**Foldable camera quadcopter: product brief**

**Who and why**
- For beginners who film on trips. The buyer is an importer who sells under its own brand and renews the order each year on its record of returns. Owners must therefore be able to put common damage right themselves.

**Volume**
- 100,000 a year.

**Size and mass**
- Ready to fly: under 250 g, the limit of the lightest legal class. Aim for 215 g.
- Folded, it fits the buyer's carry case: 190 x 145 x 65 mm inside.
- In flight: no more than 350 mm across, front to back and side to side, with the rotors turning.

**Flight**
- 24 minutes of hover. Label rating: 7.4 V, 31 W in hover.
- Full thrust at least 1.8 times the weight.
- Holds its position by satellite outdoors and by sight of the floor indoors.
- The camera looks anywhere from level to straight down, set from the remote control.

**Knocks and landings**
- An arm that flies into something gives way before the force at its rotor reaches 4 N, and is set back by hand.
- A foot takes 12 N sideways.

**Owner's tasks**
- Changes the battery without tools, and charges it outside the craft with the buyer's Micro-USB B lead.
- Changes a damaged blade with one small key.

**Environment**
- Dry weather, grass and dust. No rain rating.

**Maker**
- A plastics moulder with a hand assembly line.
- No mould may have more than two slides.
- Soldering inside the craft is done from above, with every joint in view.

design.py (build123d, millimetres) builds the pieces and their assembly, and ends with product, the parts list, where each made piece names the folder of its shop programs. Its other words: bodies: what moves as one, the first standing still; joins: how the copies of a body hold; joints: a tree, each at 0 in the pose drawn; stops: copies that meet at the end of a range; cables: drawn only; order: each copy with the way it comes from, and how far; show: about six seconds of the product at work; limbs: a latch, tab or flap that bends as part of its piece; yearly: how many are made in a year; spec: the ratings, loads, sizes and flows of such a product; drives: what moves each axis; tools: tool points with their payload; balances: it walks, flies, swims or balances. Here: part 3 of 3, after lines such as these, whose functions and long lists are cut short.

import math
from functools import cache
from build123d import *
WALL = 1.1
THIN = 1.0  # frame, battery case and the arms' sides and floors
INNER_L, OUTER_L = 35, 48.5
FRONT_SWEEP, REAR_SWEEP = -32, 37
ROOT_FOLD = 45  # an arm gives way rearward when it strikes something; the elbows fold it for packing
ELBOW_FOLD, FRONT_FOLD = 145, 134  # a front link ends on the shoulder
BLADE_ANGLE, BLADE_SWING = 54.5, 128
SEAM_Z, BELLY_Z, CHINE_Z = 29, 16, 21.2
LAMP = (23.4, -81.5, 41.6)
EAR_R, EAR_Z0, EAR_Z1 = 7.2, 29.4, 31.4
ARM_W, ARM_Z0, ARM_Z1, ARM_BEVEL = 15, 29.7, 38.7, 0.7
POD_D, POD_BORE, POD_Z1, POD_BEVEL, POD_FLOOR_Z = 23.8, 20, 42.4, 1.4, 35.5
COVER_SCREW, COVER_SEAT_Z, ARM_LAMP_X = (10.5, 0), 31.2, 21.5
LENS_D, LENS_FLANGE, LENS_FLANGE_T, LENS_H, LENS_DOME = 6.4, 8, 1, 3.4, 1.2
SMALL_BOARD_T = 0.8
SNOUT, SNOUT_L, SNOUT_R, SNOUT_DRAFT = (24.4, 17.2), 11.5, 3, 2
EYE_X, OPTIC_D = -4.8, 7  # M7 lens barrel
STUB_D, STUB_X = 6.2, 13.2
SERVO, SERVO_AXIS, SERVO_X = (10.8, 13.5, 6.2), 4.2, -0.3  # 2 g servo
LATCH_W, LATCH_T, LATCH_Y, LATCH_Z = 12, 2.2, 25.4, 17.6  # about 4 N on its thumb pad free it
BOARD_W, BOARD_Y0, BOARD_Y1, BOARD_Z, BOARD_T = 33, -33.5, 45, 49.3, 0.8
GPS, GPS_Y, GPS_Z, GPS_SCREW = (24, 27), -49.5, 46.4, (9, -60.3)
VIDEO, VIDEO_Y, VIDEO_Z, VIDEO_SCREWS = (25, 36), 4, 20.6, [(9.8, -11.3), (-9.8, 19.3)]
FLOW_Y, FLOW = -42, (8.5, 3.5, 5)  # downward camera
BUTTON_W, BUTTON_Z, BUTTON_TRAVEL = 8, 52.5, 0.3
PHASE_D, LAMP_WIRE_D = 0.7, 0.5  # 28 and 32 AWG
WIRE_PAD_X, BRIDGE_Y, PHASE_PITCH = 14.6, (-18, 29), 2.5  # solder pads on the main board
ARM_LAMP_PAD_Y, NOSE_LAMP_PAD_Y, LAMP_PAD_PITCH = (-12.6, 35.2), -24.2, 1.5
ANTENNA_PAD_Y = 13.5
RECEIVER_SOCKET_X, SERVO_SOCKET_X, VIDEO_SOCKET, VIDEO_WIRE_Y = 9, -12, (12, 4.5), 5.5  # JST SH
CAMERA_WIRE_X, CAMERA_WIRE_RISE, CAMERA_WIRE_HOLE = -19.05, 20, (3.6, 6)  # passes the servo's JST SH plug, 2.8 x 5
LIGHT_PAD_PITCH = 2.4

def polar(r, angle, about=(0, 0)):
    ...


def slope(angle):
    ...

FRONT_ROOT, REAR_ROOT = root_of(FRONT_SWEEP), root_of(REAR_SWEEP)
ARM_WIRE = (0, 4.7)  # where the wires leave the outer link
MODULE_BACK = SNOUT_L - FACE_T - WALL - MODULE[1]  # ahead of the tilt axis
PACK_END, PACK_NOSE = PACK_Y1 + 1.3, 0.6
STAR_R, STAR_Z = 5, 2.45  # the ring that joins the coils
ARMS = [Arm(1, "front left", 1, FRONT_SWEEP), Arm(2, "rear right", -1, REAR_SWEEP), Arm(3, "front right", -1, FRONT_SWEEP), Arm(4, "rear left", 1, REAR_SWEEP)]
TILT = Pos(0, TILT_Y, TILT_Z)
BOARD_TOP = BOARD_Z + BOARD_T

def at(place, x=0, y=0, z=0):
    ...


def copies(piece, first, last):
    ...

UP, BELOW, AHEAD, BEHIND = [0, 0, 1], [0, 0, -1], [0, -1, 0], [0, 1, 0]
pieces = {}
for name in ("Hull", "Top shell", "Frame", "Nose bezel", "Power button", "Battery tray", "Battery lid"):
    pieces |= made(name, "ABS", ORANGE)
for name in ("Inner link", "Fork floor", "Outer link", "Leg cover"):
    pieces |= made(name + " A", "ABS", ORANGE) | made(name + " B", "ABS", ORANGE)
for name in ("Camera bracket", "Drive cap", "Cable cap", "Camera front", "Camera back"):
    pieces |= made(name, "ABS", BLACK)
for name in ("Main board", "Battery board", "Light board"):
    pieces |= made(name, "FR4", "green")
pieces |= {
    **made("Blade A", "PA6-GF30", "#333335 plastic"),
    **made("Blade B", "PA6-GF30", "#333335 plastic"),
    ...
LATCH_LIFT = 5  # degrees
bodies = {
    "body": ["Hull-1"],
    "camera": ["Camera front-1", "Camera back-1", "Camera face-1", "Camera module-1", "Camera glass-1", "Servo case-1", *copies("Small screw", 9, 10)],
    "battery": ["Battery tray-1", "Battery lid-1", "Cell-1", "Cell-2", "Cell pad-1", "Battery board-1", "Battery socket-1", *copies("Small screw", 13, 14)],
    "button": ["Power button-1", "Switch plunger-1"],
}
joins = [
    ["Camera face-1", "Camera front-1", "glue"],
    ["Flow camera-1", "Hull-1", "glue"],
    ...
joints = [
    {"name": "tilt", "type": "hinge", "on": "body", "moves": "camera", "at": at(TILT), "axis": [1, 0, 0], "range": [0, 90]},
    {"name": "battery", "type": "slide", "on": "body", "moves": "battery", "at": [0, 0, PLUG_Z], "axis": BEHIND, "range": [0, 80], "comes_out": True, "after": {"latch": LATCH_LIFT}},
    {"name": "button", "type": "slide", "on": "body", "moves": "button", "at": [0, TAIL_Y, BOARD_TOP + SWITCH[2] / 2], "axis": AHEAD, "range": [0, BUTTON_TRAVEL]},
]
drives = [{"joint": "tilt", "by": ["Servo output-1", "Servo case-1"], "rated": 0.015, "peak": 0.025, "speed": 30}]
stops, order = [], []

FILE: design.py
for a in ARMS:
    n, inner, outer, rotor = a.number, a.name + " inner link", a.name + " outer link", a.name + " rotor"
    link, floor, arm, cover = (a.handed(piece) for piece in ("Inner link", "Fork floor", "Outer link", "Leg cover"))
    elbow_washer, root_washer, link_screws = f"Detent washer-{n}", f"{'Root' if a.front else 'Rear root'} washer-{(n + 1) // 2}", [*a.own("Long screw", 2), *a.own("Long screw", 1, 18)]
    stator = [f"Motor stator-{n}", f"Motor winding-{n}", *a.own("Motor bearing", 2)]
    bell = [f"Motor bell-{n}", f"Motor magnets-{n}"]
    bodies[inner] = [link, floor, elbow_washer, root_washer, f"Retaining disc-{n}", *link_screws, *a.own("Small screw", 2)]
    bodies[outer] = [arm, cover, f"Foot-{n}", f"Lamp lens-{n}", f"Light board-{n}", *stator, *a.own("Screw", 3), *a.own("Motor screw", 3)]
    bodies[rotor] = [*bell, *a.own("Blade screw", 2)]
    joins += [[f"Foot-{n}", cover, "glue"], [f"Lamp lens-{n}", cover, "glue"]]
    # To stow a rotor, its hubs are turned across the arm and both blades laid inward along it
    a.across = (a.root.orientation.Z + 90 - a.hand * BLADE_ANGLE + 90) % 180 - 90
    first = 1 if abs((a.hand * BLADE_ANGLE + a.across - a.root.orientation.Z) % 360 - 90) < 1 else -1
    a.stowed = {rotor: round(a.across, 1), f"{a.name} blade 1": 90 * first, f"{a.name} blade 2": -90 * first}
    fold = FRONT_FOLD if a.front else ELBOW_FOLD
    joints += [
        {"name": a.name + " root", "type": "hinge", "on": "body", "moves": inner, "at": at(a.root, z=EAR_Z1), "axis": [0, 0, a.side], "range": [0, ROOT_FOLD], "holds_by": [root_washer, "Frame-1"], "lifted": True},
        {"name": a.name + " elbow", "type": "hinge", "on": inner, "moves": outer, "at": at(a.elbow, z=ARM_Z0), "axis": [0, 0, a.hand], "range": [0, fold], "holds_by": [elbow_washer, cover], "after": a.stowed, "lifted": True},
        {"name": rotor, "type": "hinge", "on": outer, "moves": rotor, "at": at(a.motor), "axis": UP},
    ]
    for k, (hub, blade) in enumerate(zip(a.hubs, a.blades()), 1):
        bodies[f"{a.name} blade {k}"] = [blade]
        joints.append({"name": f"{a.name} blade {k}", "type": "hinge", "on": rotor, "moves": f"{a.name} blade {k}", "at": at(hub), "axis": UP, "range": [-BLADE_SWING, BLADE_SWING], "holds_by": "load"})
    # Under a hand's force, the edges of the top shell's opening back the frame's stops at the front roots
    stops += [{"joint": a.name + " root", "at": end, "between": [link, "Frame-1"]} for end in (0, ROOT_FOLD)]
    stops += [{"joint": a.name + " elbow", "at": 0, "between": [arm, link]}, {"joint": a.name + " elbow", "at": fold, "between": [arm, "Top shell-1" if a.front else link]}]
    drives.append({"joint": rotor, "by": [stator[0], bell[0]], "rated": 0.009, "peak": 0.017, "speed": 62000})
    order += [
        {"group": a.name + " leg", "steps": [{"put": [cover]}, {"put": [f"Foot-{n}"], "from": BELOW, "travel": 8}, {"put": [f"Lamp lens-{n}"], "from": UP, "travel": 8}, {"put": [f"Light board-{n}"], "from": UP, "travel": 8}]},
        {"group": outer, "steps": [
            {"put": [arm]},
            {"put": stator + bell, "from": UP, "travel": 15},
            {"put": a.own("Motor screw", 3), "from": BELOW, "travel": 10},
            {"put": [f"@{a.name} leg"], "from": BELOW, "travel": 10},
            {"put": a.own("Screw", 3), "from": BELOW, "travel": 10}]},
        {"group": a.name + " arm", "steps": [
            {"put": [floor]},
            {"put": [elbow_washer], "from": UP, "travel": 15},
            {"put": ["@" + outer], "from": UP, "travel": 45},
            {"put": [link], "from": UP, "travel": 20},
            {"put": link_screws, "from": BELOW, "travel": 10},
            {"put": [root_washer], "from": BELOW, "travel": 10}]},
    ]


def each(piece, count=1):
    return [copy for a in ARMS for copy in a.own(piece, count)]


# Each wire is laid before its link or cover is closed, and soldered or plugged in from above before the top shell goes on
order += [
    {"group": "chassis", "steps": [
        {"put": ["Frame-1"]},
        *[{"put": [f"@{a.name} arm"], "from": UP, "travel": 50} for a in ARMS],
        {"put": each("Retaining disc"), "from": BELOW, "travel": 8},
        {"put": each("Small screw", 2), "from": BELOW, "travel": 10}]},
    {"group": "camera", "steps": [
        {"put": ["Camera front-1"]},
        {"put": ["Camera module-1", "Camera glass-1"], "from": BEHIND, "travel": 15},
        {"put": ["Servo case-1", "Servo output-1"], "from": BEHIND, "travel": 15},
        {"put": ["Camera back-1"], "from": BEHIND, "travel": 12},
        {"put": copies("Small screw", 9, 10), "from": AHEAD, "travel": 15},
        {"put": ["Camera face-1"], "from": AHEAD, "travel": 5}]},
    {"group": "camera mount", "steps": [
        {"put": ["Camera bracket-1"]},
        {"put": ["@camera"], "from": AHEAD, "travel": 25},
        {"put": ["Drive cap-1"], "from": [1, 0, 0], "travel": 10},
        {"put": ["Cable cap-1"], "from": [-1, 0, 0], "travel": 10},
        {"put": ["Small screw-11"], "from": [1, 0, 0], "travel": 10},
        {"put": ["Small screw-12"], "from": [-1, 0, 0], "travel": 10}]},
    {"group": "nose", "steps": [
        {"put": ["Nose bezel-1"]},
        {"put": copies("Lamp lens", 5, 6), "from": BEHIND, "travel": 8},
        {"put": copies("Light board", 5, 6), "from": BEHIND, "travel": 8}]},
    {"group": "flight controller", "steps": [
        {"put": ["Main board-1"]},
        {"put": ["Switch body-1", "Switch plunger-1"], "from": UP, "travel": 5},
        {"put": ["Battery plug-1"], "from": BELOW, "travel": 5},
        {"put": ["Barometer collar-1"], "from": UP, "travel": 5},
        {"put": ["Barometer foam-1"], "from": UP, "travel": 5}]},
    {"group": "pack board", "steps": [
        {"put": ["Battery board-1"]},
        {"put": ["Battery socket-1"], "from": AHEAD, "travel": 10},
        {"put": ["Cell pad-1"], "from": BEHIND, "travel": 5}]},
    {"group": "cells", "steps": [
        {"put": ["Cell-1"]},
        {"put": ["Cell-2"], "from": UP, "travel": 10},
        {"put": ["@pack board"], "from": AHEAD, "travel": 10}]},
    {"group": "pack", "steps": [
        {"put": ["Battery tray-1"]},
        {"put": ["@cells"], "from": UP, "travel": 25},
        {"put": ["Battery lid-1"], "path": [[0, -1.6, 0], [0, 0, 8]]},
        {"put": copies("Small screw", 13, 14), "from": UP, "travel": 8}]},
    {"put": ["Hull-1"]},
    {"put": ["@camera mount"], "from": BELOW, "travel": 20},
    {"put": copies("Screw", 13, 14), "from": UP, "travel": 10},
    {"put": ["@nose"], "from": UP, "travel": 20},
    {"put": copies("Board screw", 7, 8), "from": BEHIND, "travel": 10},
    {"put": ["Flow camera-1", "Video board-1"], "from": UP, "travel": 20},
    {"put": copies("Board screw", 5, 6), "from": UP, "travel": 15},
    {"put": ["@chassis"], "from": UP, "travel": 45},
    {"put": copies("Long screw", 15, 18), "from": UP, "travel": 25},
    {"put": ["@flight controller"], "from": UP, "travel": 20},
    {"put": copies("Board screw", 1, 4), "from": UP, "travel": 8},
    {"put": ["GPS receiver-1", "GPS patch-1"], "from": UP, "travel": 10},
    {"put": copies("Screw", 15, 16), "from": UP, "travel": 10},
    {"put": ["Power button-1"], "from": UP, "travel": 10},
    {"put": ["Top shell-1"], "from": UP, "travel": 35},
    {"put": copies("Long screw", 9, 14), "from": BELOW, "travel": 20},
    {"put": copies("Small screw", 15, 16), "from": BELOW, "travel": 40},
    {"put": [blade for a in ARMS for blade in a.blades()], "from": UP, "travel": 10},
    {"put": each("Blade screw", 2), "from": UP, "travel": 10},
    {"put": ["@pack"], "from": BEHIND, "travel": 85},
]


# ================================================================ wiring


def wire(d, colour, route):
    """A wire along a route of (body, point, bend radius)."""
    through = []
    for k, (body, spot, r) in enumerate(route):
        into, out = ((route[min(n + 1, len(route) - 1)][1] - route[max(n, 0)][1]) for n in (k - 1, k))
        into, out = (into if k else out).normalized(), (out if out.length else into).normalized()
        reach = max(r * slope(into.get_angle(out) / 2), 0.8)
        for point, way in ((spot - into * reach, into), (spot + out * reach, out)) if r else ((spot, (into + out).normalized()),):
            through.append([body, [round(v, 2) for v in point], [round(v, 3) for v in way]])
    return {"d": d, "finish": colour + " rubber", "through": through}


def leg(body, place, rows, hand=1):
    """Part of a route: rows of x, y, z and bend radius in a link's own frame."""
    return [(body, (place * Pos(x, hand * y, z)).position, r) for x, y, z, r in rows]


def in_body(rows, side=1):
    return leg("body", Location(), [(side * x, y, z, r) for x, y, z, r in rows])


def arm_wire(a, d, across, layer, start, end):
    """From the outer link up into the fork's cheek, along the inner link and out through the spigot. across and layer place it in the bundle."""
    r, y, z = 3 * d + 0.15, ARM_WIRE[1] + across * 0.95, layer * 0.65
    outer = [*start, (5.2 + 0.4 * z, y, 35.2 + z, r), (-2.6 + 0.4 * z, y, 40 + z, r)]
    inner = [(26, y + 0.3, 40 + z, 2 * r), (18, 1.2 + across, 40 + z, 2 * r), (12, 0.6 + across, 40 + z, r), (5.5, across, 37.6 + z, r), (z, across, 37.8 + z, r)]
    if a.front:
        x, y = polar(across * a.side * a.hand, FRONT_SWEEP + 90, polar(z, FRONT_SWEEP, FRONT_ROOT))
        body = [(x, y, 47.4 + z, r), (16.9 + 1.3 * across, -43.4 + 0.5 * across, 47.4 + z, r), (EDGE_X + 1.1 * across, -35, 48.4 + 1.2 * z, r), (EDGE_X + 1.1 * across, -27, EDGE_Z + 1.2 * z, r)]
    else:
        x, y = REAR_ROOT[0], REAR_ROOT[1] - across
        body = [(x + z, y, 43.8 + 0.6 * z, r), (EDGE_X + 1.1 * across, y, 47.6 - 0.6 * across + z, r)]
    return leg(a.name + " outer link", a.elbow, outer, a.hand) + leg(a.name + " inner link", a.root, inner, a.hand) + in_body(body + end, a.side)


def to_pad(d, x, y, z):
    """Along the board's edge at x and z, and in to a solder pad on its open upper face."""
    return [(x, y, z, 3 * d + 0.15), (WIRE_PAD_X, y, BOARD_TOP + d / 2, 0)]


EDGE_X, EDGE_Z, VENT_GAP_X = 18.6, BOARD_TOP + 1.3, 17.4  # where the wires run beside the board, and where they rise between it and the vents

# Rails: VBAT, 7.4 V and 16 A at most, from the two cells through the pack's 20 A fuse, its protection and the blade plug; 5 V 2 A from the step-down
# converter U5; 3.3 V 0.6 A from the regulator U6. The power button on the main board switches 5 V and 3.3 V; without them the bridges sleep.
# Charging: 5 V from the pack's Micro-USB B socket, stepped up to 8.4 V by the charger on the pack's board.
# Motors: four bridges of six transistors on VBAT, run by U1 to U4, by three 28 AWG phase wires through elbow and root; sensorless against a star of resistors, no brake.
# Each bridge returns through a 10 milliohm shunt, by which its controller holds it to 4 A (10,000 rpm, 1.4 N; 1 A in a hover) and stops a blocked motor.
# Arm lamps: 5 V, switched by Q2, by a 32 AWG pair beside the phase wires. Nose lamps: 5 V, switched by Q1, by a pair each.
# Tilt servo with its potentiometer: 5 V and the processor's pulse, by a three-core lead through the hollow trunnion to a socket.
# GPS and compass: 5 V, serial line and I2C, by a six-core lead to a socket. Video board: 5 V and serial line, by a four-core lead to a socket.
# Front camera: 3.3 V from the video board, by a micro-coaxial bundle through the hollow trunnion. Flow camera: likewise, by a flat cable.
# Inertial sensor, barometer and 2.4 GHz radio stand on the main board; each radio has a wire antenna. An emergency stop comes by radio.
# A bead of silicone holds each soldered wire beside its pad, and the leads to sockets end in keyed 1 mm plugs
cables = []
for a in ARMS:
    for k, colour in zip((-1, 0, 1), ("black", "red", "white")):
        across, r = k * (PHASE_D + 0.02), 3 * PHASE_D + 0.15
        x = OUTER_L - math.sqrt(STAR_R**2 - (2 * across) ** 2)
        start = [(x, 2 * across, POD_FLOOR_Z + STAR_Z, 0), (x - 5.3, 1.4 * across, 32.9, r + 0.3), (34.6, ARM_WIRE[1] + across, 33.2, r), (27, ARM_WIRE[1] + across, 35, r)]
        end = to_pad(PHASE_D, EDGE_X + 1.1 * across if a.front else VENT_GAP_X, BRIDGE_Y[not a.front] + (k if a.front else -k) * PHASE_PITCH, EDGE_Z - 0.3)
        cables.append(wire(PHASE_D, colour, arm_wire(a, PHASE_D, across, -0.4, start, end)))
    for k, colour in zip((-1, 1), ("red", "black")):
        across, z = k * (LAMP_WIRE_D / 2 + 0.02), ARM_Z0 + THIN + LENS_FLANGE_T + SMALL_BOARD_T + LAMP_WIRE_D / 2
        start = [(ARM_LAMP_X, k * LIGHT_PAD_PITCH / 2, z, 0), (ARM_LAMP_X - 2.5, k * LIGHT_PAD_PITCH / 2, z, 2), (13, ARM_WIRE[1] + across, 35.6, 2)]
        end = to_pad(LAMP_WIRE_D, EDGE_X + 1.1 * across if a.front else VENT_GAP_X, ARM_LAMP_PAD_Y[not a.front] + (k if a.front else -k) * LAMP_PAD_PITCH / 2, EDGE_Z + 0.45)
        cables.append(wire(LAMP_WIRE_D, colour, arm_wire(a, LAMP_WIRE_D, across, 0.6, start, end)))
for side in (1, -1):
    for k, colour in zip((-1, 1), ("red", "black")):
        y, z = LAMP[1] + WALL + LENS_FLANGE_T + SMALL_BOARD_T, LAMP[2] + k * LIGHT_PAD_PITCH / 2
        rows = [(LAMP[0], y, z, 0), (LAMP[0] - 2, y + 4, z, 3), (15 + 0.3 * k, -62, 47, 4), (15 + 0.3 * k, -44, EDGE_Z, 4), (16.7 + 0.3 * k, -31, EDGE_Z, 3)]
        cables.append(wire(LAMP_WIRE_D, colour, in_body(rows + to_pad(LAMP_WIRE_D, 16.7 + 0.3 * k, NOSE_LAMP_PAD_Y + k * LAMP_PAD_PITCH / 2, EDGE_Z - 0.3), side)))

SOCKET_Z = BOARD_TOP + 1.5


def through_trunnion(start, offset):
    """From the camera along its axis, and under the cable cap into the hull."""
    rise = lambda r: polar(offset, CAMERA_WIRE_RISE + 90, polar(r, CAMERA_WIRE_RISE))
    return leg("camera", TILT, start) + leg("body", TILT, [(CAMERA_WIRE_X, *rise(0), 2.55), (CAMERA_WIRE_X, *rise(14.5), 2.6)])


cables += [
    wire(0.8, "brown", through_trunnion([(SERVO_X, 2.5, 1, 0), (-8, 0.6, 0.6, 4), (-STUB_X, -0.15, 0.45, 0)], 0.45) + in_body([(-16.5, -67.6, 27.5, 3), (-13.2, -66.5, 43, 5), (-13, -46, SOCKET_Z, 6), (SERVO_SOCKET_X, -39, SOCKET_Z, 0), (SERVO_SOCKET_X, BOARD_Y0 + 0.6, SOCKET_Z, 0)])),
    wire(0.8, "black", through_trunnion([(EYE_X, -MODULE_BACK, -0.3, 0), (EYE_X, -0.1, -0.45, 2.6), (-STUB_X, 0.15, -0.45, 0)], -0.45) + in_body([(-19, -58, 22, 5), (-8, -47, 21.5, 8), (-7, -26, VIDEO_Z - 0.8, 8), (-7, VIDEO_Y - VIDEO[1] / 2, VIDEO_Z - 0.8, 0)])),
    wire(0.3, "brown", in_body([(2, FLOW_Y + 2, BELLY_Z + WALL + FLOW[1] + 0.15, 0), (2, FLOW_Y + 9, BELLY_Z + WALL + FLOW[1] + 0.15, 3), (2, -22, VIDEO_Z - 0.8, 3), (2, VIDEO_Y - VIDEO[1] / 2, VIDEO_Z - 0.8, 0)])),
    wire(1.2, "grey", in_body([(10.7, GPS_Y - 6, GPS_Z + SMALL_BOARD_T + 0.6, 0), (10.7, GPS_Y - 1, GPS_Z + SMALL_BOARD_T + 0.6, 5), (10.5, -41, SOCKET_Z, 5), (RECEIVER_SOCKET_X, -36.5, SOCKET_Z, 4), (RECEIVER_SOCKET_X, BOARD_Y0 + 0.6, SOCKET_Z, 0)])),
    wire(1.0, "grey", in_body([(10.5, VIDEO_WIRE_Y, VIDEO_Z - 0.5, 0), (16.5, VIDEO_WIRE_Y, VIDEO_Z - 0.5, 3.2), (20, VIDEO_WIRE_Y, 25, 3.2), (19.6, VIDEO_WIRE_Y, 33, 3.2), (19.3, -8.5, 44, 3.2), (19.3, -8.5, SOCKET_Z + 0.8, 3.2), (VIDEO_SOCKET[0], -7, SOCKET_Z + 0.8, 3.2), (VIDEO_SOCKET[0], VIDEO_SOCKET[1] - 2.2, SOCKET_Z, 0)])),
    wire(0.6, "grey", in_body([(19.6, ANTENNA_PAD_Y - 3, 23, 0), (19.6, ANTENNA_PAD_Y - 3, 42.5, 2), *to_pad(0.6, VENT_GAP_X, ANTENNA_PAD_Y, EDGE_Z)])),
    wire(0.8, "black", in_body([(9.5, 11, VIDEO_Z - 0.4, 0), (9.5, 16, VIDEO_Z - 0.4, 4), (10.5, 25, BELLY_Z + WALL + 0.5, 4), (10.5, 43.5, BELLY_Z + WALL + 0.5, 0)])),
]


def spin(turns):
    return {a.name + " rotor": -a.hand * 360 * turns for a in ARMS}


show = [
    {"move": {"button": BUTTON_TRAVEL}, "seconds": 0.2},
    {"move": {"button": 0}, "light": True, "seconds": 0.2},
    {"move": {**spin(3), "tilt": 90}, "seconds": 1.5, "steady": True},
    {"move": {**spin(6), "tilt": 0}, "seconds": 1.5, "steady": True},
    {"move": {joint: angle + spin(6).get(joint, 0) for a in ARMS for joint, angle in a.stowed.items()}, "seconds": 1},
    {"move": {a.name + " root": ROOT_FOLD for a in ARMS}, "seconds": 0.7},
    {"move": {a.name + " root": 0 for a in ARMS}, "seconds": 0.7},
    {"move": {a.name + " elbow": FRONT_FOLD if a.front else ELBOW_FOLD for a in ARMS}, "seconds": 1.5},
]

product = {
    "name": "Folding GPS camera quadcopter",
    "yearly": 100000,
    "pieces": pieces,
    "bodies": bodies,
    "joins": joins,
    "joints": joints,
    "stops": stops,
    "limbs": [{"name": "latch", "of": "Battery tray-1", "box": [[-LATCH_W / 2 - 0.5, LATCH_Y + 1, BELLY_Z], [LATCH_W / 2 + 0.5, PACK_END + 1, LATCH_Z + LATCH_T + 0.5]], "at": [0, LATCH_Y + 1, LATCH_Z + LATCH_T / 2], "axis": [1, 0, 0], "range": [0, LATCH_LIFT]}],
    "drives": drives,
    "tools": [{"on": "Camera glass-1", "at": at(TILT, EYE_X, -SNOUT_L), "payload_kg": 0}],
    "balances": True,
    "cables": cables,
    "order": order,
    "show": show,
    "spec": {"size": [None, None, 58], "grams": 215, "volts": 7.4, "watts": 31, "run_hours": 0.4},
}
